Small furniture and door factories still load and stack their boards by hand. It takes two people, and it wears out backs and chips edges. They need a two-axis vacuum gantry that takes the top panel from a stack and lays it on the line, or does the reverse. A transfer table, an outfeed table and a stack station belong to it.

Panels enter and leave at right angles to the gantry's travel. One worker changes the stack by hand. The hall is dry but full of wood dust. The site provides a safety fence, three-phase current and compressed air. A stop or a power cut must not drop the head or the panel.

The maker is a small machine builder: a welding and fitting shop. Its mills take nothing longer than 3 m, and its folding press takes 2.5 m of sheet. It will build 60 machines a year.

| Need | Target or limit |
|---|---|
| Payload | 60 kg |
| Panels | 600 x 400 to 2,200 x 1,220 mm, 10 to 60 mm thick |
| Rate | at least 6 panels a minute |
| Stack | 1,000 kg, up to 700 mm high |
| Push to move a full stack | at most 200 N |
| Height of the neighbouring line | 1,010 mm, ±10 mm |
| Floor space, without supply cables | 7.0 x 6.5 m |
| Free height | 4.5 m |
| Machine mass | at most 2,800 kg |
| Supply | 380 V three-phase, 12 kW; air at 6 bar |
| Stop or power cut | head and panel stay up |

**Design reasoning**

**What a panel asks of the machine**

Six panels a minute leave 10 s for a cycle. I allow 3 m/s², so a 60 kg panel pulls on the cups with 60 × (9.81 + 3) = 770 N. I estimate 156 kg hanging on the lift and 290 kg moving along the beam.

**Crossing from stack to line**

1. *One beam on two columns.* A bridge with two beams would hold the head from both sides, but its second beam would stand over the side where the worker pulls the stack into line. One beam is stiff enough. A 200 x 350 x 8 box on supports 5,490 mm apart sags 0.34 mm under 290 kg (PL³/48EI), which the cups' 20 mm stroke takes up; a 200 mm square tube of the same wall would sag 1.3 mm. The columns are 300 x 200 x 8. Hollow sections here, and aluminium for ram and head, keep the mass down.

2. *Rail seats ground on the finished beam.* The beam is 6 m long and the mills stop at 3 m. Two flat strips are welded on, the beam is stress-relieved and straightened, and the seats are then ground. Pins in the upper strip place the upper rail and the rack. The lower rail is set from the carriage.

3. *Rack and pinion on both axes.* A toothed belt is lighter, but over 3 m it stretches under this mass and needs retensioning. Each axis has the same pinion, module 2 with 30 teeth, which travels 200 mm a turn.

| | Traverse | Lift |
|---|---|---|
| Travel | 3,065 mm | 1,200 mm |
| Servo and reducer | 9.5 N m, 5:1 | 12.7 N m, 10:1 |
| Speed at 3,000 rpm | 2 m/s | 1 m/s |
| Force needed | 290 × 3 = 870 N | 156 × 12.8 = 2,000 N |
| Rated force | 1,420 N | 3,790 N |

   - Size 25 ball guides carry both axes. The carriage hangs 150 mm ahead of rails 300 mm apart, so the upper two blocks share 2,845 × 150/300 = 1.4 kN.
   - A 1,220 mm panel has its middle 235 mm behind the ram. This puts 770 × 235/225 = 0.8 kN on a pair of lift blocks. Crossing asks more: head and panel, about 95 kg, hang 1,500 mm below the upper pair, so 3 m/s² puts 95 × 3 × 1,500/225 = 1.9 kN on the lower pair.
   - The pinions run on the reducers' own bearings, 61 mm from the flange. That load must be checked against the reducer's data.

4. *Stopping.* A cam slows the traverse 200 mm before each pad. From 2 m/s at peak force it stops in 136 mm, and 40 mm more pass before the switch acts. But that is 4,260 / 290 = 15 m/s², and the cups are reckoned for 3. A stop at 3 m/s² takes 2²/(2 × 3) = 0.67 m, so the cams must grow to at least 0.71 m. At 0.5 m/s a pad would take ½ × 290 × 0.5² = 36 J. The lift has a flag for each end, which first slows it and then stops it, and a buffer at each end. Its brake gives 16 N m; the hanging weight asks 1,530 N × 0.032 m / 10 = 4.9 N m. From 1 m/s it stops the lift in 95 mm, so at 5.3 m/s² or more, and a panel on its way down then pulls with at least 60 × 15.1 = 906 N. The cups' reserve has to be worked out for that too.

**Holding any panel from the top**

5. *Many small cups.* A full-area foam gripper seals on anything, but it is heavy and draws much air on short panels. I use 28 sprung suction points in three rows, 25 of them 60 mm cups. A flow valve shuts each uncovered one, and each half row has its own vacuum zone.

6. *A common front edge.* Every panel lies with its front edge 375 mm ahead of the ram, so no cup is reset between sizes. The worst case is a 680 mm door that just misses the third row. The eight points of the middle row then carry 770 × 245/275 = 686 N, or 86 N on average. They don't lie evenly about the middle, so the worst one takes about 98 N. A cup holds 0.075 N/mm² × 2,290 mm² = 172 N.

**Turning the flow by 90 degrees**

7. *Rollers one way, belts the other.* A turntable would need a free circle of 2.5 m for the largest panel's diagonal. Instead, 19 driven rollers bring the panel to a fence. Seven belts then rise 15 mm between them and carry it to the outfeed. Four air cylinders of bore 50 give 4.7 kN in all. The 125 mm pitch keeps a 400 mm panel on at least three outfeed rollers.

8. *The outfeed stands 7 mm higher.* The raised belt shaft's bearers reach 1,007 mm and its motor 1,009 mm. With outfeed rollers at 1,012 mm, a panel passes over both. The raised belts stand at 1,015 mm.

9. *Long panels overhang.* The middle of a 2,200 mm panel lies 208 mm inside the end of the outfeed's rollers, so it cannot tip. Its free end droops, so the two bearers beside the outfeed have a 30 degree ramp. The frame over the outfeed reaches in from the fence's side.

10. *A feed wheel* draws panels off the belts. Its 100 mm stroke ends 3 mm above the rollers, which leaves 7 mm on the thinnest panel.

**Changing the stack**

11. *A roller trolley on one floor track.* A fixed station would put the stack beside a column, out of easy reach. This one is pushed back to take a stack over its open end, then pulled forward and pinned under the cups. Each of its four castors is rated for 500 kg.

**Lines to the head**

12. Two energy chains carry power, signals, bus and air: one in a tray behind the beam, one down the ram. The head has its own valves, so only a bus cable and an air hose ride the ram's chain. The zone valves are bistable and keep the ejectors drawing without current.

**Making, at 60 a year**

- Frames: sawn hollow sections and laser-cut plate in S235, welded and painted. Joint faces and bores are machined after welding where they locate a drive.
- Covers and trays: folded DC01. The tray is in two lengths because of the 2.5 m press.
- Ram, head bars and table beams: sawn 6063 profile with slots, so cups and fittings can be moved.
- Roller brackets: 100 a machine, 6,000 a year, which justifies a mould in PA6-GF30.
- Pulleys, stems and washers: turned.
- Bought: guides, racks, pinions, servos, reducers, gearmotors, rollers, belts, cylinders, ejectors, cups, chains, castors and sensors.

**Assembly and service**

1. Build both tables, the feed unit and the frame over the outfeed; lay the track and set the trolley on it.
2. Level the columns, lift on the beam, bolt, ream and dowel it.
3. Fit pins, rails, rack, trays and cams.
4. Build the carriage with lift drive, ram and cable arm on the bench; run it on from the end of the rails.
5. Fit the end stops, then the traverse drive, and set its mesh with the jack screw.
6. Fit the chains, the cover and the head.
7. Square the tables to the beam, anchor everything, lay the lines, test brake and stop circuit.

The cover slides off forwards with all cables in place. Changing a lift guide block means taking the carriage off.

**Check against the brief**

| Target | Verdict |
|---|---|
| 60 kg | grip not yet met: worst point 98 N, and a cup holds 172 N, short of the usual twofold reserve; the reducers' bearings are still to be checked |
| Panel range | not yet met at 400 mm; to be tested at its edges, see below |
| 6 a minute | to be tested; estimate 8.4 s: crossings 4.0, strokes 3.4, vacuum 1.0; the catches and longer cams may add 1.6 s at most |
| Stack 1,000 kg, 700 mm | height met: top at 1,230 mm, cups rise to 1,500 mm; load not yet met, and to be tested: the worst castor takes about 400 kg of its 500 under 2,200 x 1,220 mm panels, but about 500 kg under 1,700 x 1,220 mm ones against the stop, so the castors need a higher rating, worked out for an uneven floor |
| Push 200 N | to be tested; estimate 160 N |
| Line height | met: 1,005 and 1,012 mm |
| Floor space | met: about 6.1 x 5.75 m |
| Free height | met: 3.98 m with the ram up |
| Mass | to be weighed; estimates run from 2,200 to 2,450 kg |
| Supply | power met: the axes need 0.87 × 2 + 2.0 × 1 = 3.7 kW at full speed, the other motors and the 24 V supply 2.2 kW; 12 kW leaves as much again for losses. Air not shown: the pressure left at the ejectors, which need 5 bar, has to be worked out from their draw and the hoses |
| Wood dust | to be tested: guide blocks have double wipers and the servos are IP65, but a cleaning interval for ejectors and light sensors has yet to be set |
| Stop or power cut | head: met; panel: missed in a long power cut, when the site's air runs out, and to be tested in a short one, when the traverse may hit a pad or the lift's brake may jerk the panel off |

Weak spots, accepted only where no change is asked:

- The cup reserve is 1.75 on narrow doors. The middle row must get two more cups, placed so that none takes over 172 / 2 = 86 N. Once it stands 30 mm further forward, as a 400 mm panel may ask, it carries 770 × 245/245 = 770 N, or 77 N a cup on average.
- A 400 mm panel ends exactly at the rim of the middle row's cups. That row must move forward by the panels' placing error, still to be measured.
- If the air fails, the check valves hold only zones whose cups are all covered. Spring-closed catches must reach under every lifted panel; their mass and closing time have to be worked out.
- The cups stop 300 mm above the floor, so a low pallet cannot be emptied.
- Thin panels about 2,070 to 2,095 mm long may brush a belt bearing. The ramp beside it must be widened over it with a piece that is screwed on last, since the belt shaft drops in from above.
- Belts and shafts run bare and rely on the site's fence. That is enough only if its gate and light curtain stop the drives before anyone can reach them.
- The traverse has no brake. In a power cut at full speed it could coast into a pad with ½ × 290 × 2² = 580 J; whether the panel then stays on the cups is to be tested. Its servo must get a spring-applied brake that can stop it from 2 m/s, not only hold it, and that leaves the panel on the cups. The cams must be as long as that stop, which depends on the brake chosen.

**What holds up release**

The model that follows does not yet have the changes named above. It must not be released without them.

design.py (build123d, millimetres) builds the pieces and their assembly, and ends with product, the parts list, where each made piece names the folder of its shop programs. Its other words: bodies: what moves as one, the first standing still; joins: how the copies of a body hold; joints: a tree, each at 0 in the pose drawn; stops: copies that meet at the end of a range; loops: pins that close a linkage; couples: gears, screws, belts and cables; springs: their two ends; cables: drawn only; order: each copy with the way it comes from, and how far; show: about six seconds of the product at work; stands: false if it is held, hung or bolted down; mounted: what a wall, door or bench holds; yearly: how many are made in a year; spec: the ratings, loads, sizes and flows of such a product; drives: what moves each axis; tools: tool points with their payload. Part 1 of 7:

FILE: design.py
"""Two-axis vacuum gantry that loads and stacks panels, with its transfer table, outfeed table and stack station."""

import math
from contextlib import contextmanager

from build123d import *


# Columns
COLUMN = (300, 200, 8)  # wide, deep, wall
COLUMN_X = 2820
PAD, PAD_NOSE = (60, 170, 20), 80
PAD_ANCHOR_Y, ANCHOR_ACCESS = -60, 36  # the anchors are drilled and tightened through the standing base
STUD_LENGTH = 140
SOLE_Z, SOLE_T = 60, 10
BASE = (390, 1080, 20)
BASE_HOLE_X, STUD_Y, BASE_BOLT_YS = 168, 490, (-375, 0, 375)
GUSSET_T = 12
FOOT_GUSSET = (420, 180, 760)  # toe, shoulder, height
HEAD_GUSSET = (180, 50, 350)  # reach, leg, height
JOINT_PLATE = (520, 290, 20)
JOINT_X = 2745
JOINT_BOLTS = [(x, y) for x in (-225, 225) for y in (-124, 124)]
JOINT_DOWELS = [(110, 124), (-110, -124)]
BASE_TOP = SOLE_Z + SOLE_T + BASE[2]
CONNECTOR_BOX = (200, 300, 110)
CONNECTOR_Z, REGULATOR_Z = 900, 520
CONNECTOR_SCREWS = [(x, z) for x in (-90, 90) for z in (-164, 164)]
GLAND_Y, GLAND_DEPTH, SOCKET_X, SOCKET_Y, SOCKET_DEPTH = 168, 40, 40, 180, 60
REGULATOR_SCREWS, EARTH_AT = (-54, 54), (-110, 680)
CLAMP_ZS, CLAMP_SCREWS = (1600, 2100), (-76, 76)
LOOM = {  # diameter, place in the glands and clamps, place in the round bundle
    "X power": (12, -57, (-7, -10)),
    "Z power": (12, -36, (7, -10)),
    "X encoder": (8, -17, (-13, 2)),
    "Z encoder": (8, 0, (13, 2)),
    "signals": (8, 17, (-8, 12)),
    "bus": (8, 34, (8, 12)),
    "air": (12, 55, (0, 2)),
}

# Beam
BEAM_LENGTH = 6000
BEAM = (200, 350, 8)  # deep, high, wall
BEAM_BOTTOM = 2420
BEAM_CAP_T = 6
BEAM_Z = BEAM_BOTTOM + BEAM[1] / 2
BEAM_TOP = BEAM_BOTTOM + BEAM[1]
BEAM_FACE = -BEAM[0] / 2
COLUMN_TOP = BEAM_BOTTOM - 2 * JOINT_PLATE[2]
STRIP_T, UPPER_STRIP_W, LOWER_STRIP_W = 15.5, 80, 25  # the seats are ground on the welded beam, which is too long for the mill
DATUM_PIN, DATUM_PITCH = (8, 16, 4), 500  # diameter, length, stands proud
SEAT_Y = BEAM_FACE - STRIP_T
X_RAIL_LENGTH = 3540
X_RAIL_ZS = (BEAM_Z - 150, BEAM_Z + 150)
UPPER_STRIP_Z = X_RAIL_ZS[1] + LOWER_STRIP_W / 2 - UPPER_STRIP_W / 2
X_PITCH_LINE = 2680
STOP_X = 1700
STOP_Z = 2565
STOP_BASE, STOP_FACE, STOP_PAD_T = (120, 90, 10), (43, 90, 10), 12
STOP_SCREWS = [(x, y) for x in (42, 102) for y in (-28, 28)]
TRAY = (2450, 170, 130, 60, 2.5)  # long, wide, back, lip, thick
TRAY_XS = (-915, 1535)
TRAY_SCREWS, TRAY_SCREW_Z, TRAY_SLOT = (-1050, -350, 350, 1050), 110, 12
# The slow cam holds the traverse to 0.5 m/s. From 2 m/s, 290 kg at 4,260 N stops in 136 mm, and 40 more pass before it acts;
# from 0.5 m/s it stops in 19 mm after the limit dog, and a pad would have 36 J to take if it did not.
X_DOGS = {"Limit dog": (30, -35), "Slow cam": (200, 5)}  # lead before the pad, y
DOG_BAR, DOG_OVERRUN, DOG_SCREW_IN = 25, 30, 12

# Size 25 ball guide, HGR25 rail and HGH25CA block
RAIL = (23, 22)
RAIL_PITCH, RAIL_GRIP = 60, 13
BLOCK, BLOCK_THREAD = (84, 48, 40), 8
BLOCK_HOLES = [(a, b) for a in (-17.5, 17.5) for b in (-17.5, 17.5)]

# Helical rack and pinion, 200 mm a turn
MODULE, TEETH, PINION_W, BACKLASH = 2, 30, 26, 0.15
TOOTH_PITCH = 200 / TEETH
HELIX = math.degrees(math.acos(math.pi * MODULE / TOOTH_PITCH))
PINION_R = TEETH * TOOTH_PITCH / (2 * math.pi)
RACK, RACK_GRIP, RACK_HOLE_PITCH, RACK_HOLE_Y = 24, 17, 125, 13
SHAFT_D, KEY, KEYWAY_TO = 32, (10, 8, 25), 19.3  # DIN 6885
END_WASHER = (42, 4)
DRIVE_FLANGE_Z = 75  # from the rack's seat to the reducer's flange

# Servos and right-angle planetary reducers
SERVOS = {"X": (150, 175, 213), "Z": (130, 145, 270)}  # flange, bolt circle, length
SERVO_FLANGE_T, PILOT_D = 12, 110
SOCKET_HEIGHT, POWER_SOCKET_Z, ENCODER_SOCKET_Z = 20, 70, -24
CAP_SCREW_SPREAD = 0.25  # of the flange, each way; the screws of the end cap
REDUCER, REDUCER_FLANGE, REDUCER_AXIS = 115, (120, 15), 130
REDUCER_HOLES = [(a, b) for a in (-46, 46) for b in (-46, 46)]
INLET, INLET_D = 85, 104  # from the reducer's output axis to its input flange
NECKS = {"X": 362, "Z": INLET}  # a welded neck lifts the X servo out of the cover
NECK_TUBE, NECK_SHAFT, NECK_COUPLING, SERVO_SHAFT = (PILOT_D - 0.06, 100), 22, (50, 66), 50
RATIOS = {"X": 5, "Z": 10}

# Carriage
CARRIAGE_X = 995
PLATE = (626, 430, 20)
PLATE_BOTTOM = 2400
PLATE_BACK = SEAT_Y - BLOCK[2]
PLATE_FRONT = PLATE_BACK - PLATE[2]
X_BLOCK_XS = [CARRIAGE_X - 150, CARRIAGE_X + 215]
STRIKER, STRIKER_FACES, STRIKER_SCREWS = (55, 40, 30), (-135, 200), (15, 40)
X_ENDS = [-STOP_X - STRIKER_FACES[0], STOP_X - STRIKER_FACES[1]]
X_DRIVE_X, X_DRIVE_Z = 1196, X_PITCH_LINE - PINION_R
X_DRIVE_PLATE, X_DRIVE_BELOW = (148, 235, 15), 100
X_DRIVE_SLOTS = [(x, z) for x in (-63, 63) for z in (-80, 118)]
PINION_WINDOW, BLOCK_SINK, X_DRIVE_SINK, X_DRIVE_SLOT = 86, 7, 8.5, 15
JACK_BLOCK, JACK_SCREWS, JACK_Z = (60, 20, 16), (-20, 20), 2528
Z_MOUNT, SHIM_T = (136, 170, 20), 1
Z_FOOT, Z_RIB, Z_RIB_ZS = (62, 210, 12), (68, 15), (2400, 2530)
Z_MOUNT_SCREW_X, Z_MOUNT_SCREW_ZS = 18, (2432, 2508, 2562, 2594)
Z_DRIVE_Z = 2470
Z_BLOCK_ZS = (2450, 2675)
BUMPER, BUMPER_STUD, BUMPER_HOLDER = (40, 30), 12, (50, 80, 100)
HOLDER_SCREWS = [(x, z) for x in (-13, 13) for z in (-35, 20)]
BUMPER_X, BUMPER_REACH = 980, 57
SENSOR_BRACKET = (38, 130, 138, 4)  # foot, leg, high, thick
SENSOR_BRACKET_X, SENSOR_BRACKET_Z, SENSOR_BRACKET_SCREWS = 1126, 2472, [(24, -40), (24, 40)]
SWITCH, SWITCH_GAP = (50, 60), 5  # thread, whole length; set by its lock nut
LUBRICATOR, LUBRICATOR_X, LUBRICATOR_Z, LUBRICATOR_SCREWS = (70, 130, 70), 905, 2700, (-75, 75)
COVER = (630, 350, 450, 2)  # wide, deep, high, thick
COVER_R, COVER_BOTTOM = 45, 2395
COVER_SCREW_ZS, COVER_NOTCH = (2500, 2720), (2525, 2660, 20)
COVER_TOP_WINDOW, COVER_BOTTOM_WINDOW = (-230, 285, 328), (-220, 165, 326)  # left, right, deep
ARM, ARM_Z, ARM_FRONT, ARM_BACK, ARM_CAP_T = (100, 100, 3), 2962, -484, 250, 3
RISER, RISER_BOTTOM = (88, 15), 2775
RISER_SCREWS = [(x, z) for x in (-30, 30) for z in (2788, 2816)]
SHELF, SHELF_Z = (30, 165, 6), 2822
SENSOR_BOX, SENSOR_BOX_Y, SENSOR_BOX_SCREWS, ARM_EXIT_Y = (150, 60, 26), 70, (-65, 65), -80
CABLE_HOLE, ARM_DROP_Y, SENSOR_PORTS = 70, -370, (120, 20)

# Ram
RAM, RAM_X, RAM_TOP = 100, 1060, 3600
RAM_Y = PLATE_FRONT - BLOCK[2] - RAM / 2
RAM_SLOT, RAM_LIP, RAM_PORT = 25, 5, 42
LIFT = (-850, 350)  # cups from 300 to 1,500 above the floor
Z_RAIL_LENGTH = 1920
Z_RACK_LENGTH, Z_RACK_Z, RACK_SPACER_W, RACK_SPACER_T = 1400, 2720, 20, 12
RAM_CAP_T, RAM_THREAD = 20, 25
# A flag on one of its two switches holds the lift to 0.25 m/s, and on both stops it. From 1 m/s the brake alone
# needs 95 of the 125 mm that are left at the first switch; at 0.25 m/s a bumper would have 10 J to take.
FLAG, FLAG_SCREWS, Z_LIMIT_LEAD = (150, 24, 4), (-55, 55), 15
Z_SWITCH_ZS, CAM_SWITCH = (2417, 2527), (RAM_Y + 3, 2445)
Z_SENSORS = [CAM_SWITCH] + [(RAM_Y - RAM_SLOT, z) for z in Z_SWITCH_ZS]
DOG, DOG_SCREWS = (36, 30, 120), range(10, 120, 20)
CAM_STRIP, CAM_STRIP_BOTTOM, CAM_STRIP_SCREWS = (60, 4, 770), 1715, (30, 385, 740)
RAM_FOOT, FOOT_CHEEK, RAM_GUSSET = (600, 140, 12), (100, 195, 10), (185, 8)
WEDGE_LID_T, WEDGE_TIP, WEDGE_NOTCH = 3, 4, (12, 28)
FOOT_SCREWS = [(x, y) for x in (-286, -260, 260, 286) for y in (-20, 20)]
CHEEK_SCREW_Z, CHEEK_SHIM_T = 183, 0.5
VALVE_BOX, VALVE_BOX_X, VALVE_BOX_Z, VALVE_BOX_SCREWS = (150, 170, 85), -35, 1530, (-60, 60)
VALVE_BOX_HOLES = [(x - VALVE_BOX_X, y, 0) for x in (-RAM_SLOT, RAM_SLOT) for y in VALVE_BOX_SCREWS]

# Energy chain of the lift
LINK_PITCH, LINK_H, LINK_W, LINK_T, PLUG_D = 65, 56, 76, 4, 18
LINK_TURNS = [0] * 7 + [30] * 6 + [0] * 25
BENDING_LINKS = 19
LINK_BEND, LINK_SHOULDER, LINK_WEB = 40, 14, 6  # a link stops at straight and at this angle
LINK_PLAY, X_LINK_PLAY = 0.3, 0.02  # at the stops: the lift's chain hangs, and the traverse's stands on them
CHAIN_Y, CHAIN_HOLE, ANCHOR_H, ANCHOR_T, ANCHOR_SCREWS = -436, 36, 35, 4, (-37, 37)
CHAIN_SPAN = LINK_PITCH * sum(math.sin(math.radians(a)) for a in range(30, 180, 30))
ARM_X = RAM_X - CHAIN_SPAN
CHAIN_SINK, CHAIN_SEAT_T = 45, 6  # the fixed anchor stands on a seat inside the cable arm
CHAIN_START_Z = ARM_Z + ARM[1] / 2 - CHAIN_SINK
CHAIN_NOTCH = (93, 95, 10)  # in the arm's top: wide, long, corner radius
LINES_XS, LINES_Z = (34, 3), ARM_Z - 38  # bus and air, from the arm's middle: on its floor, in the seat
CHAIN_BRACKET = (162, 70, 100, 3)  # shelf, leg, wide, thick
CHAIN_BRACKET_SCREW_Z = 45

# Energy chain of the traverse, which rolls in the tray behind the beam
X_LINK_PITCH, X_LINK_W, X_LINK_DIVIDERS, X_LINK_SPREAD = 80, 120, (-19, 32.5), 0.75
X_LINK_TURNS = [0] * 4 + [30] * 6 + [0] * 16
X_LINK_BEND = 35
X_CHAIN_Y, X_CHAIN_END_X = 200, ARM_X - 190
END_BRACKET = (34, 90, 6, 8)  # its base from and to the pivot, thick; comb thick
END_BRACKET_SCREWS = [(x, y) for x in (48, 70) for y in (-35, 35)]
ANCHOR_PLATE = (-158, 44, 6)  # from and to the arm's middle, thick
X_CHAIN_HIGH = ARM_Z - ARM[1] / 2 - ANCHOR_PLATE[2] - LINK_H / 2
X_CHAIN_LOW = X_CHAIN_HIGH - CHAIN_SPAN * X_LINK_PITCH / LINK_PITCH
X_CHAIN_START_X = X_CHAIN_END_X - X_LINK_PITCH * (len(X_LINK_TURNS) - 5 - 2 * X_LINK_TURNS.index(30))
TRAY_Z = X_CHAIN_LOW - LINK_H / 2 - TRAY[4]

# Head
CUP_Z = 1150
CUP_D, CUP_H, PAD_CUP_D = 60, 40, 105
STEM, STEM_COLLAR, STEM_BORE, STEM_STROKE = 12, 15, 6.8, 20
BUSH = (16, 22, 22, 2)  # seat, length, flange, flange thick
SPRING = (20, 1.4, 12, 92)  # outside, wire, coils, free length
HOLDER, HOLDER_REACH = (30, 72, 12), 40
FLOW_VALVE_H = 16
CUP_BAR_BOTTOM, CUP_BAR_LENGTH = 1275, 1480
CUP_BAR_YS = (-320, -45, 320)
CROSS_BAR_ENDS, CROSS_BAR_XS = (-395, 395), (-640, 0, 640)
SPINE_LENGTH = 1680
EXTENSION, EXTENSION_START, EXTENSION_SCREWS = (30, 20, 2), 665, (685, 722)
EXTENSION_ENDS = {"Short extension": -955, "Long extension": 1040}
CLAMP_BLOCK, CLAMP_CAP, CLAMP_CAP_SCREWS = (55, 30, 130), (8, 50), (-20, 20)
CUP_ROWS = [
    (-890, -675, -290, -175, -30, 110, 305, 415, 590, 680, 890),
    (-700, -460, -120, 135, 260, 405, 565, 905),
    (-700, -530, -360, -175, 50, 175, 330, 500, 680),
]
SUCTION_BLOCK, SUCTION_BLOCK_STEP = (-100, 40, 60, 68), -22  # from and to its stem, wide, high
SPECIAL_CUPS = {(0, CUP_ROWS[0][0]): "Suction pad", (0, CUP_ROWS[0][-1]): "Suction pad", (1, CUP_ROWS[1][0]): "Suction block"}
EJECTOR, EJECTOR_EAR, EJECTOR_PORTS = (38, 46), 22, (112, 16)  # barrel, height of its axis
EJECTOR_LENGTHS = {"Left ejector": 160, "Middle ejector": 160, "Right ejector": 260}
ZONES = [  # ejector, its x, its side of the spine, the row whose nearer half it serves
    ("Left ejector", -548, -1, 0), ("Middle ejector", -385, 1, 1), ("Left ejector", -548, 1, 2),
    ("Right ejector", 600, -1, 0), ("Middle ejector", 385, 1, 1), ("Right ejector", 600, 1, 2),
]
EJECTOR_PORT_Z, EJECTOR_PORT_Y = 20, 27
HEAD_FILTER_Y, HEAD_REGULATOR_Y, FILTER_SCREWS, FILTER_HEAD, FILTER_PORT_Z = -340, 340, (-40, 40), 52, 30
GAUGE, GAUGE_XS, GAUGE_STUD = (63, 28, 72), {0: -780, 2: 722}, 9  # dial, deep, height of its middle; along the front and the third row
HANGER, HANGER_X, HANGER_BOTTOM, HEAD_SENSOR = (200, 44, 40, 4), 775, 1180, (28, 1175)  # high, foot, wide, thick; along the foot, height of its face
CROSS_BAR_BOTTOM = CUP_BAR_BOTTOM + 30
EXTENSION_Z = CROSS_BAR_BOTTOM + EXTENSION[1] / 2
SPINE_BOTTOM = CROSS_BAR_BOTTOM + 60
SPINE_TOP = SPINE_BOTTOM + 40
RAM_BOTTOM = SPINE_TOP + RAM_FOOT[2]
HOLDER_BOTTOM, BUSH_TOP = CUP_BAR_BOTTOM - HOLDER[2], CUP_BAR_BOTTOM + BUSH[3]
STEM_LENGTH = BUSH_TOP - CUP_Z - CUP_H
ELBOW_Z = BUSH_TOP + FLOW_VALVE_H + 15
PANEL, PANEL_AT = (1050, 410, 22), (535, -170)

# Slotted profiles with 8 mm slots
SLOT_W, SLOT_LIP, SLOT_DEPTH = 8.2, 3, 10
SLOT_BAR = (15, 6)  # tapped strip for a row of screws
WASHER_D, WASHER_T = 17, 3  # DIN 7349, wide enough to bridge a slot
TOOTHED_WASHER = (11, 0.7)  # DIN 6797
NUT_NECK, NUT_BODY = 2, 5.5

# Roller tables, each measured from its tenth roller
TABLE_AT, OUTFEED_AT = (1015, 0), (1500, 3495)
OUTFEED_RISE = 7  # over the table, so that panels pass above the raised belt shaft's bearers and motor
SIDE_BEAM, SIDE_BEAM_BOTTOM, TABLE_HALF = (60, 250, 2640), 655, 670
SIDE_SLOT_ZS, SIDE_TOP_SLOT = (680, 860), 650
ROLLER_D, ROLLER_Z, ROLLER_PITCH, ROLLER_COUNT, AXLE_HALF = 60, 975, 125, 19, 622
ROLLER_XS = [(k - (ROLLER_COUNT - 1) / 2) * ROLLER_PITCH for k in range(ROLLER_COUNT)]
OUTFEED_COUNT, OUTFEED_LENGTH, OUTFEED_STAND_PITCH = 31, 4000, 1545
OUTFEED_XS = [ROLLER_XS[0] + k * ROLLER_PITCH for k in range(OUTFEED_COUNT)]
BRACKET, BRACKET_TOP, BRACKET_FOOT = (60, 42, 83), (50, 12), 13  # wide, deep, high; wide and deep at the top; high
BRACKET_WALL, BRACKET_DRAFT, BRACKET_BOSS, BRACKET_RIB = 3.5, 1, 13, (36, 2.5)  # the cross rib's height and thickness
STAND_X, LEG, LEG_Y, LEG_BOTTOM = 795, (200, 80, 4), 600, 100
LEG_CAP, LEG_CAP_SCREWS, LEG_SOLE_T = (280, 110, 12), (-122, 122), 10
FOOT_PLATE, FOOT_STUDS = (210, 130, 20), (-65, 65)
FOOT_ANCHOR_XS, FOOT_ANCHOR_Y, FOOT_BOSS = (-75, 0, 75), 62, (60, 70, 10)
BRACE, BRACE_Z, BRACE_OFFSET = (80, 80, 3), 285, 52
TIE_X, ACCESS_HOLE = 62.5, 20
WHEEL_STRIP, WHEEL_STRIP_Z, NIP = (8, 80), 878, 0.3  # the wheels squeeze the drive belt's cover against the rollers
DRIVE_X, DRIVE_Z, DRIVE_SHAFT, DRIVE_KEY, DRIVE_KEYWAY = -1200, 800, 25, (8, 7, 25), (4, 3.3)  # DIN 6885: in the shaft, in the hub
WORM_CASE, WORM_NECK, WORM_OFFSET, WORM_FLANGE = (120, 60, 84, 85), 35, 50, (125, 12)  # size 050: long, above, below, wide
FLANGE_SCREWS = [(x, y) for x in (-35, 35) for y in (-35, 35)]
MOTOR_PLATE, MOTOR_SPACER, MOTOR_PLATE_SCREWS = (150, 10), 40, (-55, 0, 55)
SIDE_BEAM_TOP = SIDE_BEAM_BOTTOM + SIDE_BEAM[1]
STAND_TOP = SIDE_BEAM_BOTTOM - LEG_CAP[2]

# Rising cross belts
LANE_XS = [ROLLER_XS[k] + ROLLER_PITCH / 2 for k in (1, 6, 10, 13, 15, 16, 17)]
BEARER_LANES = (0, 1, 2, 4, 6)
PULLEY_D, PULLEY_W, PULLEY_Z, IDLER_Y, BELT_SHAFT_Y = 74, 28, 960, -605, OUTFEED_AT[1] - OUTFEED_XS[-1] - ROLLER_PITCH
FLAT_BELT, CROWN, CROWN_TAPER = (25, 3), 0.4, 9
LANE_RAIL, LANE_FRONT, LANE_BACK = (30, 40, 2), -560, BELT_SHAFT_Y - 60
LANE_Z = PULLEY_Z + PULLEY_D / 2 - LANE_RAIL[1] / 2
CHEEK_T, CHEEK_SCREWS = 4, (70, 115)
LANE_LEG, LANE_LEG_SCREWS = (55, 115, 40, 4), (26, 44)  # foot, leg, wide, thick
BEARER_T, BEARER_SCREWS = 6, (-45, 45)
BEARER = (62, 30, 32)  # behind, below and above the shaft
RAMP, RAMP_LANES = (22, 150, 30, 10), (0, 1)  # from and to the shaft, slope, high at its tip; the lanes beside the outfeed
BELT_SHAFT = (20, -965, 1150)
BELT_JOURNAL = BELT_SHAFT[0] - 0.04
LIFT_TUBE, LIFT_TUBE_Y, LIFT_TUBE_ENDS = (40, 40, 3), 330, (-965, 1145)
CYLINDER, CYLINDER_SCREWS, BELT_RISE = (70, 150, 125), (-58, 58), 15
LIFT_PORT_ZS, LIFT_FITTING = (20, 90), 16
LIFT_VALVE, LIFT_VALVE_SCREWS, LIFT_OUTLETS = (60, 140, 30), (-60, 60), (38, 15)
LIFT_SEAT, LIFT_SEAT_SCREWS = (70, 150, 10), [(x, y) for x in (-28, 28) for y in (-50, 50)]

# Fence and posts
FENCE, FENCE_CHAMFER, FENCE_VOID, FENCE_VOID_AT = 55, 12, 18, 13
FENCE_X, FENCE_Z, FENCE_SENSOR_X = 1205, 996, 1167
FENCE_ARM, FENCE_ARM_BORES, FENCE_ARM_THREAD = (50, 20, 175), (-8, 8), 18
FENCE_PLATE, FENCE_PLATE_BOTTOM, FENCE_PLATE_SCREWS = (1235, 1360, 12), 668, (1255, 1305)  # from, to, thick
FENCE_SHELF, LEVER_X, LEVER_STUD = (88, 8), 1321, 30
REAR_PLATE, REAR_PLATE_ZS = (1230, 1373, 8), (770, 930, 1015)  # from, to, thick; bottom, shoulder, top
FENCE_LUG_X, FENCE_LUG_Z, FENCE_LUG_T, FENCE_LUG_SCREWS = 1285, 975, 20, (-14, 6)
FENCE_STRAP = (40, 8, 225)
END_RAIL, END_RAIL_X, END_RAIL_Z, END_LEG = (40, 40, 2), -1275, 985, (40, 8, 125)
POST_X, POST_BOTTOM, POST_TOP = 1153, 420, 990
CORNER_BRACKET, POST_STRAP, POST_STRAP_Z = (36, 28, 4), (25, 1.5), 585  # leg, wide, thick; wide, thick
LEAD_HANGER, LEAD_HANGER_X, HANGER_PEG, HANGER_PEG_Y = (40, 30, 210), 1200, 12, -5
STOP_BUTTON_X, POST_SENSOR_Z = 200, 955
TABLE_BOX_X, TABLE_EARTH_X, OUTFEED_EARTH_Y = -400, -660, 900
TRUNK_D, TRUNK_ENDS = 32, [(3800, 830), (3830, 930)]
END_LEG_SCREWS = (-11, 11)
FENCE_TOP, INNER_HALF = FENCE_Z + FENCE / 2, TABLE_HALF - SIDE_BEAM[0]

# Feed unit, at the head of the outfeed; places are those of the machine
FEED_X, FEED_Z, FEED_SHAFT_ENDS, FEED_STROKE = 2180, 1205, (752, 1171), 100
HOUSING, HOUSING_Y, HOUSING_NOSE = (36, 52, 46, 20), 762, (122, -22, 8)  # left of, below and above the shaft, thick; reach, from, to
FEED_BEARING, BEARING_SHOULDER, KEEPER, KEEPER_X = (47, 15), 41, (30, 2.5), 36
STANDOFF, STANDOFF_AT, STANDOFF_SCREWS = (25, 45, 50), (90, 4), (-10, 10)
FEED_PULLEYS = {"Feed pulley": (150, 48, 20), "Motor pulley": (56, 34, 11)}  # rim, hub, bore
FEED_RIM, FEED_HUB, FEED_BELT = 20, 16, (16, 3)
FEED_MOTOR, FEED_MOTOR_AT, FEED_MOTOR_PILOT, BULKHEAD_T = (120, 190), (152, 40), 80, 8  # IEC 63 with the large B14 flange
FEED_MOTOR_CIRCLE = 100  # IEC 60072 flange FT100, four M6
FEED_MOTOR_SCREWS = [(a * FEED_MOTOR_CIRCLE / 8**0.5, b * FEED_MOTOR_CIRCLE / 8**0.5) for a in (-1, 1) for b in (-1, 1)]
FEED_SLIDE, FEED_SLIDE_BOTTOM = (445, 96, 10), 1145
GUIDE_POST, GUIDE_POST_X, GUIDE_POST_YS = (20, 210), 2235, (875, 1130)
BUSH_BLOCK, BUSH_BLOCK_AXIS = (41, 54, 96), 21  # SC20LUU
BUSH_BLOCK_SCREWS = [(y, z) for y in (-20, 20) for z in (-35, 35)]
FEED_CYLINDER, FEED_CYLINDER_Z, FEED_PORT_ZS = (54, 205), 1236, (26, 186)  # ISO 15552, bore 40
FEED_CYLINDER_SCREWS = [(x, z) for x in (-19, 19) for z in (95, 150)]
ROD_END, ROD_LUG = (30, 24), (40, 10)  # to the shoulder, thread
FEED_WHEEL, FEED_WHEEL_X, FEED_WHEEL_Y, WHEEL_SHAFT, WHEEL_KEY = (120, 64), 2028, 1245, 14, (5, 5, 40)
FEED_WORM, FEED_WORM_OFFSET, FEED_WORM_TOP, WORM_SHELF_T = (56, 80, 97), 30, 27, 8  # size 030
FEED_WORM_SCREWS = [(x, y) for x in (-22, 22) for y in (-27, 27)]
FEED_BASE, FEED_BASE_Z = (100, 315, 15), 1020
BASE_LUG, BASE_LUG_SCREWS = (15, 40), (20, 80)
GALLOWS_Y, GALLOWS_T, GALLOWS_FOOT, GALLOWS_FOOT_SCREWS = 1040, 15, (120, 12), (-40, 40)
GALLOWS_XS = (2205, 2305, 2350, 2374, 2412, 2436)  # tip, tab, window, panel, upright, back
GALLOWS_ZS = (630, 895, 963, 1173, 1312, 1368, 1401)  # sole, knee from and to, panel, tab, under the top bar, top
VALVE_SHELF, VALVE_SHELF_Z, VALVE_SHELF_SCREWS = (98, 60, 70, 4), 1072, (26, 46)  # foot, leg, wide, thick
FEED_VALVE, FEED_VALVE_AT, FEED_VALVE_SCREWS, FEED_VALVE_PORTS = (44, 34, 68), (2343, 1082), (-14, 2), (14, 32)
GALLOWS_EARTH = (2300, 960)

# Low frame over the outfeed
HOOD, HOOD_X, HOOD_TOP = (250, 45, 2), 1415, 1250
FRAME_YS, FRAME_TUBE, FRAME_BAR_Z = (2830, 4680), (40, 40, 2), 1120
FRAME_POST, FRAME_THROAT, FRAME_KNEE = (30, 20), 40, (880, 60)  # wide, thick; the knee's start and rise
FRAME_STUB_XS, FRAME_ARM_NOSE = (1315, 1515), 30
FRAME_SENSOR_X = 1900  # over the middle of the shortest panel
STAY, STAY_X, STAY_Z = (35, 2), 1410, 1182  # its near end's x, its far end's z
OUTFEED_FACES = (OUTFEED_AT[0] - TABLE_HALF, OUTFEED_AT[0] + TABLE_HALF)

# Stack station
STATION_X, STATION_LENGTH, STATION_Y, STATION_Z = -1500, 2280, -20, 480
STATION_CHANNEL, STATION_AXLE_HALF = (80, 40, 4), 460
STATION_ROLLER_XS = [(k - 6.5) * 155 for k in range(14)]
STATION_ROLLER_Z = 500
SKID, SKID_XS, SKID_ENDS, SKID_TOP, SKID_NOSE = (60, 30, 3), (-950, -290, 880), (-645, 510), 275, 25
STATION_LEG_Y = STATION_AXLE_HALF + STATION_CHANNEL[1] / 2
IN_LINE, PUSHED_BACK = 165, 1400
TRACK, TRACK_STOP, TRACK_ANCHOR_PITCH = (30, 12), (30, 45), 500
TRACK_WHEEL, FLOOR_WHEEL = (76, 92, 32, 44), 100  # tread, flange, groove, wide
CASTOR, CASTOR_Y, CASTOR_FORK = (85, 105, 128, 4), 400, 26  # its plate wide, long, over the floor, thick
CASTOR_SCREWS = [(x, y) for x in (-30, 30) for y in (-40, 40)]
CASTOR_PLATE_T, CASTOR_LEG = 8, (40, 40, 3)
WHEEL_Z = FLOOR_WHEEL / 2
TRACK_STOP_YS = (-CASTOR_Y - IN_LINE - TRACK_WHEEL[0] / 2, CASTOR_Y + PUSHED_BACK + TRACK_WHEEL[0] / 2)
INDEX_Y, INDEX_D, INDEX_HOLE, INDEX_STROKE, INDEX_SCREWS = -325, 12, 12.5, 10, (-25, 25)
FLOOR_BRACKET, FLOOR_BRACKET_X, FLOOR_SENSOR_Z, FLOOR_SENSOR_Y = (60, 135, 110, 4), SKID_XS[2] + 55, 100, 30  # foot, leg, wide, thick
STATION_LEG = (30, 30, 2)
HANDLE, HANDLE_Y, HANDLE_KNEE, HANDLE_TOP, HANDLE_LEAN, HANDLE_R = (40, 2), -615, 810, 1045, 115, 100
HANDLE_BAR, HANDLE_BAR_ZS, HANDLE_COPE = (35, 2), (400, 855), 40
STATION_END_T = 4
STACK_STOP = (1000, 140, 8)
STACK_AT, STACK_COUNT = (-890, RAM_Y + PANEL_AT[1] + IN_LINE), 4

EDGE = 0.5  # chamfer on turned pieces

# ISO metric threads and fasteners
PITCH = {4: 0.7, 5: 0.8, 6: 1, 8: 1.25, 10: 1.5, 12: 1.75, 16: 2, 20: 2.5}
CORE = {4: 3.3, 5: 4.2, 6: 5, 8: 6.8, 10: 8.5, 12: 10.2, 16: 14, 20: 17.5}
CLEAR = {4: 4.5, 5: 5.5, 6: 6.6, 8: 9, 10: 11, 12: 13.5, 16: 17.5, 20: 22}
CAP_HEAD = {6: (10, 5), 8: (13, 6), 10: (16, 8), 16: (24, 14)}  # across, key
HEX_HEAD = {16: (24, 10)}  # across flats, high
BUTTON_HEAD = {6: (10.5, 3.3, 4), 8: (14, 4.4, 5), 10: (17.5, 5.5, 6)}  # across, high, key
SUNK_HEAD = {6: (13.44, 4), 8: (17.92, 5)}  # across, key
LUG = (12, 26, 1.5)  # eye, reach, thick
RIVET_NUT = (9, 14, 6)  # hole, length, plain part
NUT = {6: (10, 5.2), 8: (13, 6.8), 10: (16, 8.4), 12: (18, 6), 16: (24, 14.8), 20: (30, 18)}  # across flats, high; M12 is the thin lock nut

RIGHT, LEFT, BACK, FRONT, UP, DOWN = (1, 0, 0), (-1, 0, 0), (0, 1, 0), (0, -1, 0), (0, 0, 1), (0, 0, -1)
ON = (Align.CENTER, Align.CENTER, Align.MIN)
UNDER = (Align.CENTER, Align.CENTER, Align.MAX)
SIDES = (-1, 1)


# Sketches and features that many pieces share


def on(point, z=UP, x=None):
    """The place at point whose z axis, and x axis if given, point those ways."""
    return Plane(origin=point, x_dir=x or (BACK if abs(z[0]) > 0.9 else RIGHT), z_dir=z).location


def spaced(length, pitch):
    """Stations at that pitch, centred on a length."""
    count = int(length // pitch)
    return [(k - (count - 1) / 2) * pitch for k in range(count)]


def moved(points, way, by):
    return [tuple(p + by * w for p, w in zip(point, way)) for point in points]


def outline(*corners):
    """A polygon through (x, y) or (x, y, corner radius)."""
    with BuildSketch() as shape:
        Polygon(*[corner[:2] for corner in corners], align=None)
        for x, y, *radius in corners:
            if any(radius):
                fillet(shape.vertices().sort_by_distance((x, y, 0))[0], radius[0])
    return shape.sketch


def rectangle(wide, high, radius=0, at=(0, 0)):
    with BuildSketch() as shape, Locations(at):
        RectangleRounded(wide, high, radius) if radius else Rectangle(wide, high)
    return shape.sketch


def octagon(across, corner):
    a, b = across / 2, across / 2 - corner
    return outline((a, -b), (a, b), (b, a), (-b, a), (-a, b), (-a, -b), (-b, -a), (b, -a))


def hexagon(across):
    with BuildSketch() as shape:
        RegularPolygon(across / 2, 6, major_radius=False)
    return shape.sketch


def box_section(wide, high, wall):
    """Cold-formed hollow section, its corners two walls round."""
    with BuildSketch() as shape:
        RectangleRounded(wide, high, 2 * wall)
        RectangleRounded(wide - 2 * wall, high - 2 * wall, wall, mode=Mode.SUBTRACT)
    return shape.sketch


def folded_section(base, first, second, thick, radius):
    """Sheet on z = 0 from x = 0 to base, with a leg folded up at its first end and, unless that is 0, at its second."""
    corners = [(thick, thick, radius), (thick, first), (0, first), (0, 0, radius + thick)]
    if second:
        corners += [(base, 0, radius + thick), (base, second), (base - thick, second), (base - thick, thick, radius)]
    else:
        corners += [(base, 0), (base, thick)]
    return Plane.XZ * outline(*corners)


def pad(sketch, start, end, mode=Mode.ADD):
    """Extrudes a sketch along z from start to end."""
    extrude(Pos(0, 0, start) * sketch, end - start, dir=UP, mode=mode)


def turned(*profile, at=Location(), mode=Mode.ADD):
    """Revolves (radius, z) corners about the z axis of a place."""
    revolve(at * (Plane.XZ * outline(*profile)), Axis.Z.located(at), mode=mode)


def boss(d, length, point, way=UP, mode=Mode.ADD):
    with Locations(on(point, way)):
        Cylinder(d / 2, length, align=ON, mode=mode)


def block(x, y, z, mode=Mode.ADD):
    """A box between pairs of x, y and z."""
    with Locations((sum(x) / 2, sum(y) / 2, sum(z) / 2)):
        Box(abs(x[1] - x[0]), abs(y[1] - y[0]), abs(z[1] - z[0]), mode=mode)


def holes(d, points, face=UP, depth=None):
    """Holes from points on a face that looks that way, right through unless a depth is given."""
    with Locations(*[on(point, face) for point in points]):
        if depth:
            Cylinder(d / 2, depth, align=UNDER, mode=Mode.SUBTRACT)
        else:
            Hole(d / 2)


def pilot_bore(x, y, thick):
    """Seat for a reducer's spigot, with a lead-in on top."""
    r = PILOT_D / 2
    turned((0, 0), (r, 0), (r, thick - EDGE), (r + EDGE, thick), (0, thick), at=Pos(x, y), mode=Mode.SUBTRACT)


def blind_threads(d, points, face, depth):
    holes(d, points, face, depth)
    holes(CORE[d], points, face, depth + 3 * PITCH[d])


def countersunk(d, points, face):
    """Through holes in which a countersunk head lies flush."""
    with Locations(*[on(point, face) for point in points]):
        CounterSinkHole(CLEAR[d] / 2, SUNK_HEAD[d][0] / 2, counter_sink_angle=90)


def channel(back, flange, wall, start, end):
    """Cold-formed channel along z: its back is y = 0, and its flanges point to +y."""
    pad(rectangle(back, flange, 0, (0, flange / 2)), start, end)
    pad(rectangle(back - 2 * wall, flange, 0, (0, flange / 2 + wall)), start, end, Mode.SUBTRACT)


def profile_section(wide, high, slots, lip=SLOT_LIP, voids=(), bores=()):
    """Aluminium profile with T-slots at (x, y, angle of the way that the slot opens)."""
    neck, deep = SLOT_W / 2, lip + SLOT_DEPTH - SLOT_LIP
    if lip == SLOT_LIP:
        half = [(0, neck), (-lip, neck), (-lip, 8), (-lip - 2.5, 8), (-deep, 3.4)]
    else:
        half = [(0, neck), (-lip, neck), (-lip, 8), (-deep - 1, 8)]
    slot = outline(*half, *[(x, -y) for x, y in reversed(half)])
    with BuildSketch() as shape:
        RectangleRounded(wide, high, 2)
        for x, y, angle in slots:
            add(Location((x, y, 0), angle) * slot, mode=Mode.SUBTRACT)
        for void in voids:
            add(void, mode=Mode.SUBTRACT)
        for x, y, d in bores:
            with Locations((x, y)):
                Circle(d / 2, mode=Mode.SUBTRACT)
    return shape.sketch


def series_section(cell, across=1, high=1):
    """Stock profile of the 30 or 40 series, so many cells across and high."""
    xs, ys = spaced(cell * across, cell), spaced(cell * high, cell)
    slots = [(x, s * cell * high / 2, s * 90) for x in xs for s in SIDES] + [(s * cell * across / 2, y, 90 - s * 90) for y in ys for s in SIDES]
    bores = [(x, y, 5 if cell == 30 else 10) for x in xs for y in ys]
    if cell == 40:
        bores += [(a * (cell * across / 2 - 6), b * (cell * high / 2 - 6), 6) for a in SIDES for b in SIDES]
    voids = [rectangle(*((20, cell - 6), (cell - 6, 10))[high > 1], 2)] if across * high > 1 else []
    return profile_section(cell * across, cell * high, slots, voids=voids, bores=bores)


# Standard parts


def shank(d, length):
    turned((0, 0), (0, -length), (d / 2 - 0.6, -length), (d / 2, 0.6 - length), (d / 2, 0))


def make_cap_screw(d, length):
    head, key = CAP_HEAD[d]
    with BuildPart() as screw:
        shank(d, length)
        turned((0, 0), (head / 2, 0), (head / 2, 0.9 * d), (head / 2 - 0.09 * d, d), (0, d))
        pad(hexagon(key), 0.45 * d, d, Mode.SUBTRACT)
    return screw.part


def make_hex_screw(d, length):
    across, high = HEX_HEAD[d]
    with BuildPart() as screw:
        pad(hexagon(across), 0, high)
        turned((0, 0), (across / 2, 0), (0.6 * across, 0.08 * across), (0.6 * across, high - 0.08 * across), (across / 2, high), (0, high), mode=Mode.INTERSECT)
        shank(d, length)
    return screw.part


def make_button_screw(d, length):
    head, high, key = BUTTON_HEAD[d]
    with BuildPart() as screw:
        shank(d, length)
        turned((0, 0), (head / 2, 0), (head / 2, 0.15 * high), (0.42 * head, 0.55 * high), (0.6 * key + 0.2, high), (0, high))
        pad(hexagon(key), 0.4 * high, high, Mode.SUBTRACT)
    return screw.part


def make_sunk_screw(d, length):
    head, key = SUNK_HEAD[d]
    with BuildPart() as screw:
        shank(d, length)
        turned((0, 0), (head / 2, 0), (0, -head / 2))
        pad(hexagon(key), -0.44 * d, 0, Mode.SUBTRACT)
    return screw.part


def make_set_screw(d, length):
    with BuildPart() as screw:
        shank(d, length)
        pad(hexagon(d / 2), -d / 2, 0, Mode.SUBTRACT)
    return screw.part


def make_stud(d, length):
    with BuildPart() as stud:
        shank(d, length)
    return stud.part


def make_nut(d):
    across, high = NUT[d]
    with BuildPart() as nut:
        pad(hexagon(across), 0, high)
        turned((d / 2, 0), (across / 2, 0), (0.6 * across, 0.08 * across), (0.6 * across, high - 0.08 * across), (across / 2, high), (d / 2, high), mode=Mode.INTERSECT)
    return nut.part


def make_washer():
    with BuildPart() as washer:
        turned((3.2, 0), (WASHER_D / 2, 0), (WASHER_D / 2, WASHER_T), (3.2, WASHER_T))
    return washer.part


def make_toothed_washer():
    """Pressed flat, its teeth left out"""
    d, thick = TOOTHED_WASHER
    with BuildPart() as washer:
        turned((3.2, 0), (d / 2, 0), (d / 2, thick), (3.2, thick))
    return washer.part


def make_dowel(d, length):
    r, lead = d / 2, d / 10
    with BuildPart() as dowel:
        turned((0, 0), (r - lead, 0), (r, lead), (r, length - lead), (r - lead, length), (0, length))
    return dowel.part


def make_slot_nut():
    """M6 nut for 8 mm slots; it bears on z = 0 and slides along y."""
    with BuildPart() as nut:
        half = [(4.2, -NUT_BODY), (7.5, -2), (7.5, 0), (3.9, 0), (3.9, NUT_NECK)]
        extrude(Plane.XZ * outline(*half, *[(-x, z) for x, z in reversed(half)]), 8, both=True)
        holes(6, [(0, 0)])
    return nut.part

def make_rivet_nut():
    """Flush with z = 0; the bulge that setting raises behind the wall is left out"""
    hole, long, plain = RIVET_NUT
    with BuildPart() as nut:
        turned((3.3, 0), (hole / 2, 0), (hole / 2, EDGE - long), (hole / 2 - EDGE, -long), (3, -long), (3, -plain), (3.3, -plain))
    return nut.part


def make_earth_lug():
    eye, reach, thick = LUG
    with BuildPart() as lug:
        pad(rectangle(reach + eye / 2, eye, eye / 2 - 1, (reach / 2 - eye / 4, 0)), 0, thick)
        boss(6, 14, (reach, 0, thick + 2), LEFT)
        holes(6.4, [(0, 0)])
    return lug.part


def make_proximity_switch():
    """M12 x 1 body; its face is z = 0 and it senses towards -z."""
    thread, long = SWITCH
    with BuildPart() as switch:
        turned((0, 0), (6, 0), (6, thread), (4, thread + 2), (4, long), (0, long))
    return switch.part


def make_photo_sensor():
    """Block sensor, held by one M6 screw along z; its lens looks along +y."""
    with BuildPart() as sensor:
        pad(rectangle(22, 40, 2), 0, 12)
        boss(9, 1.5, (0, 20, 6), BACK)
        boss(8, 8, (0, -20, 6), FRONT)
        holes(CLEAR[6], [(0, 0)])
    return sensor.part


# Columns


def make_far_column():
    with BuildPart() as column:
        pad(box_section(*COLUMN), BASE_TOP, COLUMN_TOP)
    return column.part


def column_service_holes():
    """Connector box, regulator, cable clamps and earth screw on the near column's back"""
    spots = [(x, CONNECTOR_Z + z) for x, z in CONNECTOR_SCREWS] + [(x, REGULATOR_Z) for x in REGULATOR_SCREWS]
    return [(x, COLUMN[1] / 2, z) for x, z in spots + [(x, z) for x in CLAMP_SCREWS for z in CLAMP_ZS] + [EARTH_AT]]


def make_near_column():
    with BuildPart() as column:
        pad(box_section(*COLUMN), BASE_TOP, COLUMN_TOP)
        holes(6, column_service_holes(), BACK, COLUMN[2])
    return column.part


def base_holes():
    holes(CLEAR[20], [(a * BASE_HOLE_X, b * STUD_Y) for a in SIDES for b in SIDES])
    holes(CLEAR[16], [(a * BASE_HOLE_X, y) for a in SIDES for y in BASE_BOLT_YS])
    holes(ANCHOR_ACCESS, [(a * BASE_HOLE_X, b * (STUD_Y + PAD_ANCHOR_Y)) for a in SIDES for b in SIDES])


def make_base_plate():
    with BuildPart() as plate:
        pad(rectangle(*BASE[:2], 15), 0, BASE[2])
        base_holes()
    return plate.part


def make_sole_plate():
    with BuildPart() as plate:
        pad(rectangle(*BASE[:2], 15), 0, SOLE_T)
        base_holes()
    return plate.part


def make_levelling_pad():
    with BuildPart() as plate:
        pad(rectangle(*PAD[:2], 10, (0, PAD_NOSE - PAD[1] / 2)), 0, PAD[2])
        holes(20, [(0, 0)])
        holes(CLEAR[16], [(0, PAD_ANCHOR_Y)])  # M16 floor anchor
    return plate.part


def make_foot_gusset():
    toe, shoulder, high = FOOT_GUSSET
    with BuildPart() as gusset:
        pad(outline((0, 0), (toe, 0), (toe, 40), (shoulder, 40, 220), (shoulder, high, 110), (0, high)), 0, GUSSET_T)
    return gusset.part


def make_head_gusset():
    reach, leg, high = HEAD_GUSSET
    with BuildPart() as gusset:
        pad(outline((0, 0), (reach, 0), (reach, 40, 8), (leg, 40, 95), (leg, high, 8), (0, high)), 0, GUSSET_T)
    return gusset.part


def make_joint_plate():
    """The dowel holes are reamed through both plates once the beam stands square."""
    with BuildPart() as plate:
        pad(rectangle(*JOINT_PLATE[:2], 12), 0, JOINT_PLATE[2])
        holes(CLEAR[16], JOINT_BOLTS)
        holes(12, JOINT_DOWELS)
        holes(30, [(0, 0)])  # vent
    return plate.part


def make_connector_box():
    """Terminal box with the machine's heavy-duty socket, glands above and below."""
    wide, high, deep = CONNECTOR_BOX
    with BuildPart() as box:
        pad(rectangle(wide, high + 50, 6), 0, 4)
        pad(rectangle(wide, high, 10), 4, deep - 20)
        pad(rectangle(wide + 4, high + 4, 12), deep - 20, deep)
        for d, x, _ in LOOM.values():
            boss(d + 6, GLAND_Y - high / 2, (-x, high / 2, GLAND_DEPTH), BACK)
        block((-SOCKET_X - 36, -SOCKET_X + 36), (-SOCKET_Y, -high / 2), (SOCKET_DEPTH - 25, SOCKET_DEPTH + 25))
        boss(44, SOCKET_Y - high / 2, (SOCKET_X, -high / 2, SOCKET_DEPTH), FRONT)
        holes(CLEAR[6], CONNECTOR_SCREWS)
    return box.part


def make_air_regulator():
    """Filter regulator with its gauge and shut-off valve, on a wall bracket; the outlet below serves the table."""
    with BuildPart() as unit:
        pad(rectangle(130, 30, 4), 0, 4)
        block((-26, 26), (-22, 22), (4, 110))
        boss(42, 95, (0, -22, 85), FRONT)
        boss(36, 45, (0, 22, 85), BACK)
        boss(40, 16, (0, 0, 110))
        boss(18, 80, (-40, 0, 85), RIGHT)
        boss(18, 14, (0, -22, 50), FRONT)
        holes(CLEAR[6], [(x, 0) for x in REGULATOR_SCREWS])
    return unit.part


def make_cable_clamp():
    with BuildPart() as clamp:
        pad(rectangle(174, 24, 3), 0, 52)
        holes(CLEAR[6], [(x, 0) for x in CLAMP_SCREWS])
        holes(11, [(x, 0, 52) for x in CLAMP_SCREWS], UP, 44)
        for d, x, _ in LOOM.values():
            holes(d + 0.5, [(-x, 0, GLAND_DEPTH)], BACK)
    return clamp.part


# Beam; its length lies along z, and -x is its face


def stop_screw_xs():
    return [(s * (STOP_X + STOP_PAD_T + x), z) for s in SIDES for x, z in STOP_SCREWS]


def dog_screws(name):
    return [s * ((X_DOGS[name][0] + DOG_OVERRUN) / 2 - DOG_SCREW_IN) for s in SIDES]


def dog_spots(name):
    """The middles of a pair of dogs on the beam's top, one for each end of the travel."""
    lead, y = X_DOGS[name]
    return [(ARM_X - CARRIAGE_X + end - s * (lead - DOG_OVERRUN) / 2, y) for s, end in zip(SIDES, X_ENDS)]


DOG_HOLES = [(x + dx, y) for name in X_DOGS for x, y in dog_spots(name) for dx in dog_screws(name)]
DATUM_SPOTS = [(x, z) for x in spaced(X_RAIL_LENGTH, DATUM_PITCH) for z in (X_PITCH_LINE - MODULE + RACK + DATUM_PIN[0] / 2, X_RAIL_ZS[1] - (RAIL[0] + DATUM_PIN[0]) / 2)]


def make_beam():
    half = BEAM_LENGTH / 2 - BEAM_CAP_T
    with BuildPart() as beam:
        pad(box_section(*BEAM), -half, half)
        holes(8, [(BEAM_FACE, STOP_Z + z - BEAM_Z, x) for x, z in stop_screw_xs()], LEFT, BEAM[2])
        holes(6, [(-BEAM_FACE, TRAY_Z + TRAY_SCREW_Z - BEAM_Z, x + dx) for x in TRAY_XS for dx in TRAY_SCREWS], RIGHT, BEAM[2])
        holes(6, [(y, BEAM[1] / 2, x) for x, y in DOG_HOLES], BACK, BEAM[2])
        holes(CLEAR[12], [(0, -BEAM[1] / 2, s * JOINT_X) for s in SIDES], FRONT, BEAM[2])  # vents
    return beam.part


def make_beam_cap():
    with BuildPart() as cap:
        pad(rectangle(*BEAM[:2], 2 * BEAM[2]), 0, BEAM_CAP_T)
    return cap.part


def make_upper_strip():
    """Rack and upper rail are pushed against its two rows of pins; the lower rail is set from the carriage."""
    with BuildPart() as strip:
        pad(rectangle(STRIP_T, UPPER_STRIP_W), -X_RAIL_LENGTH / 2, X_RAIL_LENGTH / 2)
        holes(6, [(0, X_RAIL_ZS[1] - UPPER_STRIP_Z, x) for x in spaced(X_RAIL_LENGTH, RAIL_PITCH)], LEFT)
        holes(6, [(0, X_PITCH_LINE + RACK_HOLE_Y - UPPER_STRIP_Z, x) for x in spaced(X_RAIL_LENGTH, RACK_HOLE_PITCH)], LEFT)
        holes(DATUM_PIN[0], [(0, z - UPPER_STRIP_Z, x) for x, z in DATUM_SPOTS], LEFT)
    return strip.part


def make_lower_strip():
    with BuildPart() as strip:
        pad(rectangle(STRIP_T, LOWER_STRIP_W), -X_RAIL_LENGTH / 2, X_RAIL_LENGTH / 2)
        holes(6, [(0, 0, x) for x in spaced(X_RAIL_LENGTH, RAIL_PITCH)], LEFT)
    return strip.part


def rail_section(play=0):
    wide, high = RAIL[0] / 2 + play, RAIL[1] + play
    half = [(wide, 0), (wide, 7), (wide - 3, 10), (wide - 3, 13), (wide, 16), (wide, high - 2), (wide - 2, high)]
    return Plane.YZ * outline(*half, *[(-y, z) for y, z in reversed(half)])


def guide_rail(length):
    with BuildPart() as rail:
        extrude(rail_section(), length / 2, both=True)
        spots = [(x, 0, RAIL[1]) for x in spaced(length, RAIL_PITCH)]
        holes(7, spots)
        holes(11, spots, UP, RAIL[1] - RAIL_GRIP)
    return rail.part


def make_x_rail():
    return guide_rail(X_RAIL_LENGTH)


def make_z_rail():
    return guide_rail(Z_RAIL_LENGTH)


def make_guide_block():
    """Ball block with its end caps and wipers; z = 0 is the rail's seat."""
    long, wide, high = BLOCK
    with BuildPart() as guide:
        pad(rectangle(58, wide), 5.5, high)
        pad(rectangle(long, wide - 2, 2), 6, high - 2)
        extrude(rail_section(0.05), long, both=True, mode=Mode.SUBTRACT)
        holes(6, [(a, b, high) for a, b in BLOCK_HOLES], UP, BLOCK_THREAD)
    return guide.part


def rack(length):
    """Helical rack along x: pitch line on y = 0, teeth towards -y, a gap at x = 0, seat on z = 0."""
    slant, flank = math.tan(math.radians(HELIX)), math.tan(math.radians(20)) / math.cos(math.radians(HELIX))
    root, tip, count = 1.25 * MODULE, -MODULE, int(length / TOOTH_PITCH / 2) + 3
    gap = [(-TOOTH_PITCH / 4 + tip * flank, tip), (-TOOTH_PITCH / 4 + root * flank, root), (TOOTH_PITCH / 4 - root * flank, root), (TOOTH_PITCH / 4 - tip * flank, tip)]
    teeth = [(k * TOOTH_PITCH + x + slant * RACK / 2, y) for k in range(-count, count + 1) for x, y in gap]
    with BuildPart() as bar:
        extrude(outline(*teeth, (teeth[-1][0], RACK + tip), (teeth[0][0], RACK + tip)), RACK * math.hypot(1, slant), dir=(-slant, 0, 1))
        block((-length / 2, length / 2), (-RACK, RACK), (-1, RACK + 1), Mode.INTERSECT)
        with Locations(*[(x, RACK_HOLE_Y, RACK) for x in spaced(length, RACK_HOLE_PITCH)]):
            CounterBoreHole(3.5, 5.5, RACK - RACK_GRIP)
    return bar.part


def make_x_rack():
    return rack(X_RAIL_LENGTH)


def make_z_rack():
    return rack(Z_RACK_LENGTH)


def make_stop_base():
    with BuildPart() as base:
        pad(outline((0, -STOP_BASE[1] / 2), (STOP_BASE[0], -STOP_BASE[1] / 2, 6), (STOP_BASE[0], STOP_BASE[1] / 2, 6), (0, STOP_BASE[1] / 2)), 0, STOP_BASE[2])
        holes(CLEAR[8], STOP_SCREWS)
    return base.part


def make_stop_face():
    with BuildPart() as face:
        pad(rectangle(*STOP_FACE[:2]), 0, STOP_FACE[2])
    return face.part


def make_stop_rib():
    long = STOP_BASE[0] - STOP_FACE[2] - 10
    with BuildPart() as rib:
        pad(outline((0, 0), (long, 0), (long, 10), (12, STOP_FACE[0] - 4), (0, STOP_FACE[0] - 4)), 0, STOP_FACE[2])
    return rib.part


def make_stop_pad():
    with BuildPart() as buffer:
        pad(rectangle(STOP_FACE[0] + STOP_BASE[2] - 3, STOP_FACE[1], 4), 0, STOP_PAD_T)
    return buffer.part


def make_cable_tray():
    long, wide, back, lip, thick = TRAY
    with BuildPart() as tray:
        extrude(folded_section(wide, back, lip, thick, thick), long / 2 - 0.5, both=True)
        with BuildSketch(Plane.YZ), Locations(*[(y, TRAY_SCREW_Z) for y in TRAY_SCREWS]):
            SlotOverall(TRAY_SLOT, CLEAR[6])
        extrude(amount=thick, mode=Mode.SUBTRACT)
        holes(CLEAR[6], [(X_CHAIN_Y + BEAM_FACE + y, TRAY_XS[0] - X_CHAIN_START_X - x) for x, y in END_BRACKET_SCREWS])
    return tray.part


def make_chain_anchor_plate():
    """Welded under the cable arm, round its grommet; the traverse chain's moving end hangs from it"""
    start, end, thick = ANCHOR_PLATE
    with BuildPart() as plate:
        pad(rectangle(end - start, X_LINK_W, 5, ((start + end) / 2, 0)), 0, thick)
        holes(CABLE_HOLE + 8, [(0, 0)])
        holes(CLEAR[6], [(X_CHAIN_END_X - ARM_X + x, y) for x, y in END_BRACKET_SCREWS])
    return plate.part


def grommet(hole, wall):
    """Sits in a wall from z = 0 upward."""
    r = hole / 2
    with BuildPart() as ring:
        turned((r - 3.5, -2), (r - 0.5, -2), (r + 0.8, 0), (r, 0), (r, wall), (r + 3, wall), (r + 3, wall + 2), (r - 3.5, wall + 2))
    return ring.part


def make_arm_grommet():
    return grommet(CABLE_HOLE, ARM[2])


def make_chain_grommet():
    return grommet(CHAIN_HOLE, CHAIN_BRACKET[3] + ANCHOR_T)


def make_seat_grommet():
    return grommet(CHAIN_HOLE, CHAIN_SEAT_T + ANCHOR_T)


def switch_dog(name):
    """Lies along z with +y up; it keeps the beam three sensing ranges from its switch"""
    half = (X_DOGS[name][0] + DOG_OVERRUN) / 2
    with BuildPart() as dog:
        pad(rectangle(DOG_BAR, DOG_BAR), -half, half)
        countersunk(6, [(0, DOG_BAR / 2, z) for z in dog_screws(name)], BACK)
    return dog.part


def make_limit_dog():
    return switch_dog("Limit dog")


def make_slow_cam():
    return switch_dog("Slow cam")


def make_switch_flag():
    with BuildPart() as flag:
        pad(rectangle(*FLAG[:2], 2), 0, FLAG[2])
        holes(CLEAR[6], [(x, 0) for x in FLAG_SCREWS])
    return flag.part


# Drives; the output points to -z, the motor stands along +y


def pinion_section():
    pressure = math.atan(math.tan(math.radians(20)) / math.cos(math.radians(HELIX)))
    base, tip, root = PINION_R * math.cos(pressure), PINION_R + MODULE, PINION_R - 1.25 * MODULE
    involute = lambda angle: math.tan(angle) - angle
    half = lambda r: (TOOTH_PITCH / 2 - BACKLASH) / (2 * PINION_R) + involute(pressure) - involute(math.acos(min(base / r, 1)))
    radii = [base + (tip - base) * (k / 4) ** 1.5 for k in range(5)]
    polar = lambda r, angle: (r * math.cos(angle), r * math.sin(angle))
    with BuildSketch() as teeth:
        with BuildLine():
            for k in range(TEETH):
                middle, step = math.pi / 2 + 2 * math.pi * k / TEETH, 2 * math.pi / TEETH
                rising = [polar(r, middle - half(r)) for r in radii]
                falling = [polar(r, middle + half(r)) for r in reversed(radii)]
                Spline(*rising)
                Line(rising[-1], falling[0])
                Spline(*falling)
                Polyline(falling[-1], polar(root, middle + half(base)), polar(root, middle + step - half(base)), polar(base, middle + step - half(base)))
        make_face()
    return teeth.sketch.face()


def make_pinion():
    """Right-hand helix; a tooth and the keyway point to +y at half its width."""
    twist = math.degrees(PINION_W * math.tan(math.radians(HELIX)) / PINION_R)
    with BuildPart() as pinion:
        add(Solid.extrude_linear_with_rotation(Rot(0, 0, -twist / 2) * pinion_section(), (0, 0, 0), (0, 0, PINION_W), twist))
        r = SHAFT_D / 2
        turned((0, 0), (r + EDGE, 0), (r, EDGE), (r, PINION_W - EDGE), (r + EDGE, PINION_W), (0, PINION_W), mode=Mode.SUBTRACT)
        pad(rectangle(KEY[0], KEYWAY_TO, EDGE, (0, KEYWAY_TO / 2)), 0, PINION_W, Mode.SUBTRACT)
    return pinion.part


def make_key():
    with BuildPart() as key:
        pad(rectangle(KEY[0] - 0.02, KEY[1], 0, (0, KEY[1] / 2)), -KEY[2] / 2, KEY[2] / 2)
        chamfer(key.edges().filter_by(Axis.Z), EDGE)
    return key.part


def make_end_washer():
    r, thick = END_WASHER[0] / 2, END_WASHER[1]
    with BuildPart() as washer:
        turned((CLEAR[10] / 2, 0), (r - EDGE, 0), (r, EDGE), (r, thick), (CLEAR[10] / 2, thick))
    return washer.part


PINION_FAR = 1 - DRIVE_FLANGE_Z
PINION_NEAR = PINION_FAR + PINION_W
KEY_SEAT = (0, SHAFT_D / 2 - 5, PINION_FAR + PINION_W / 2)


def servo_holes(axis):
    half = SERVOS[axis][1] / 8**0.5
    return [(a * half, b * half) for a in SIDES for b in SIDES]
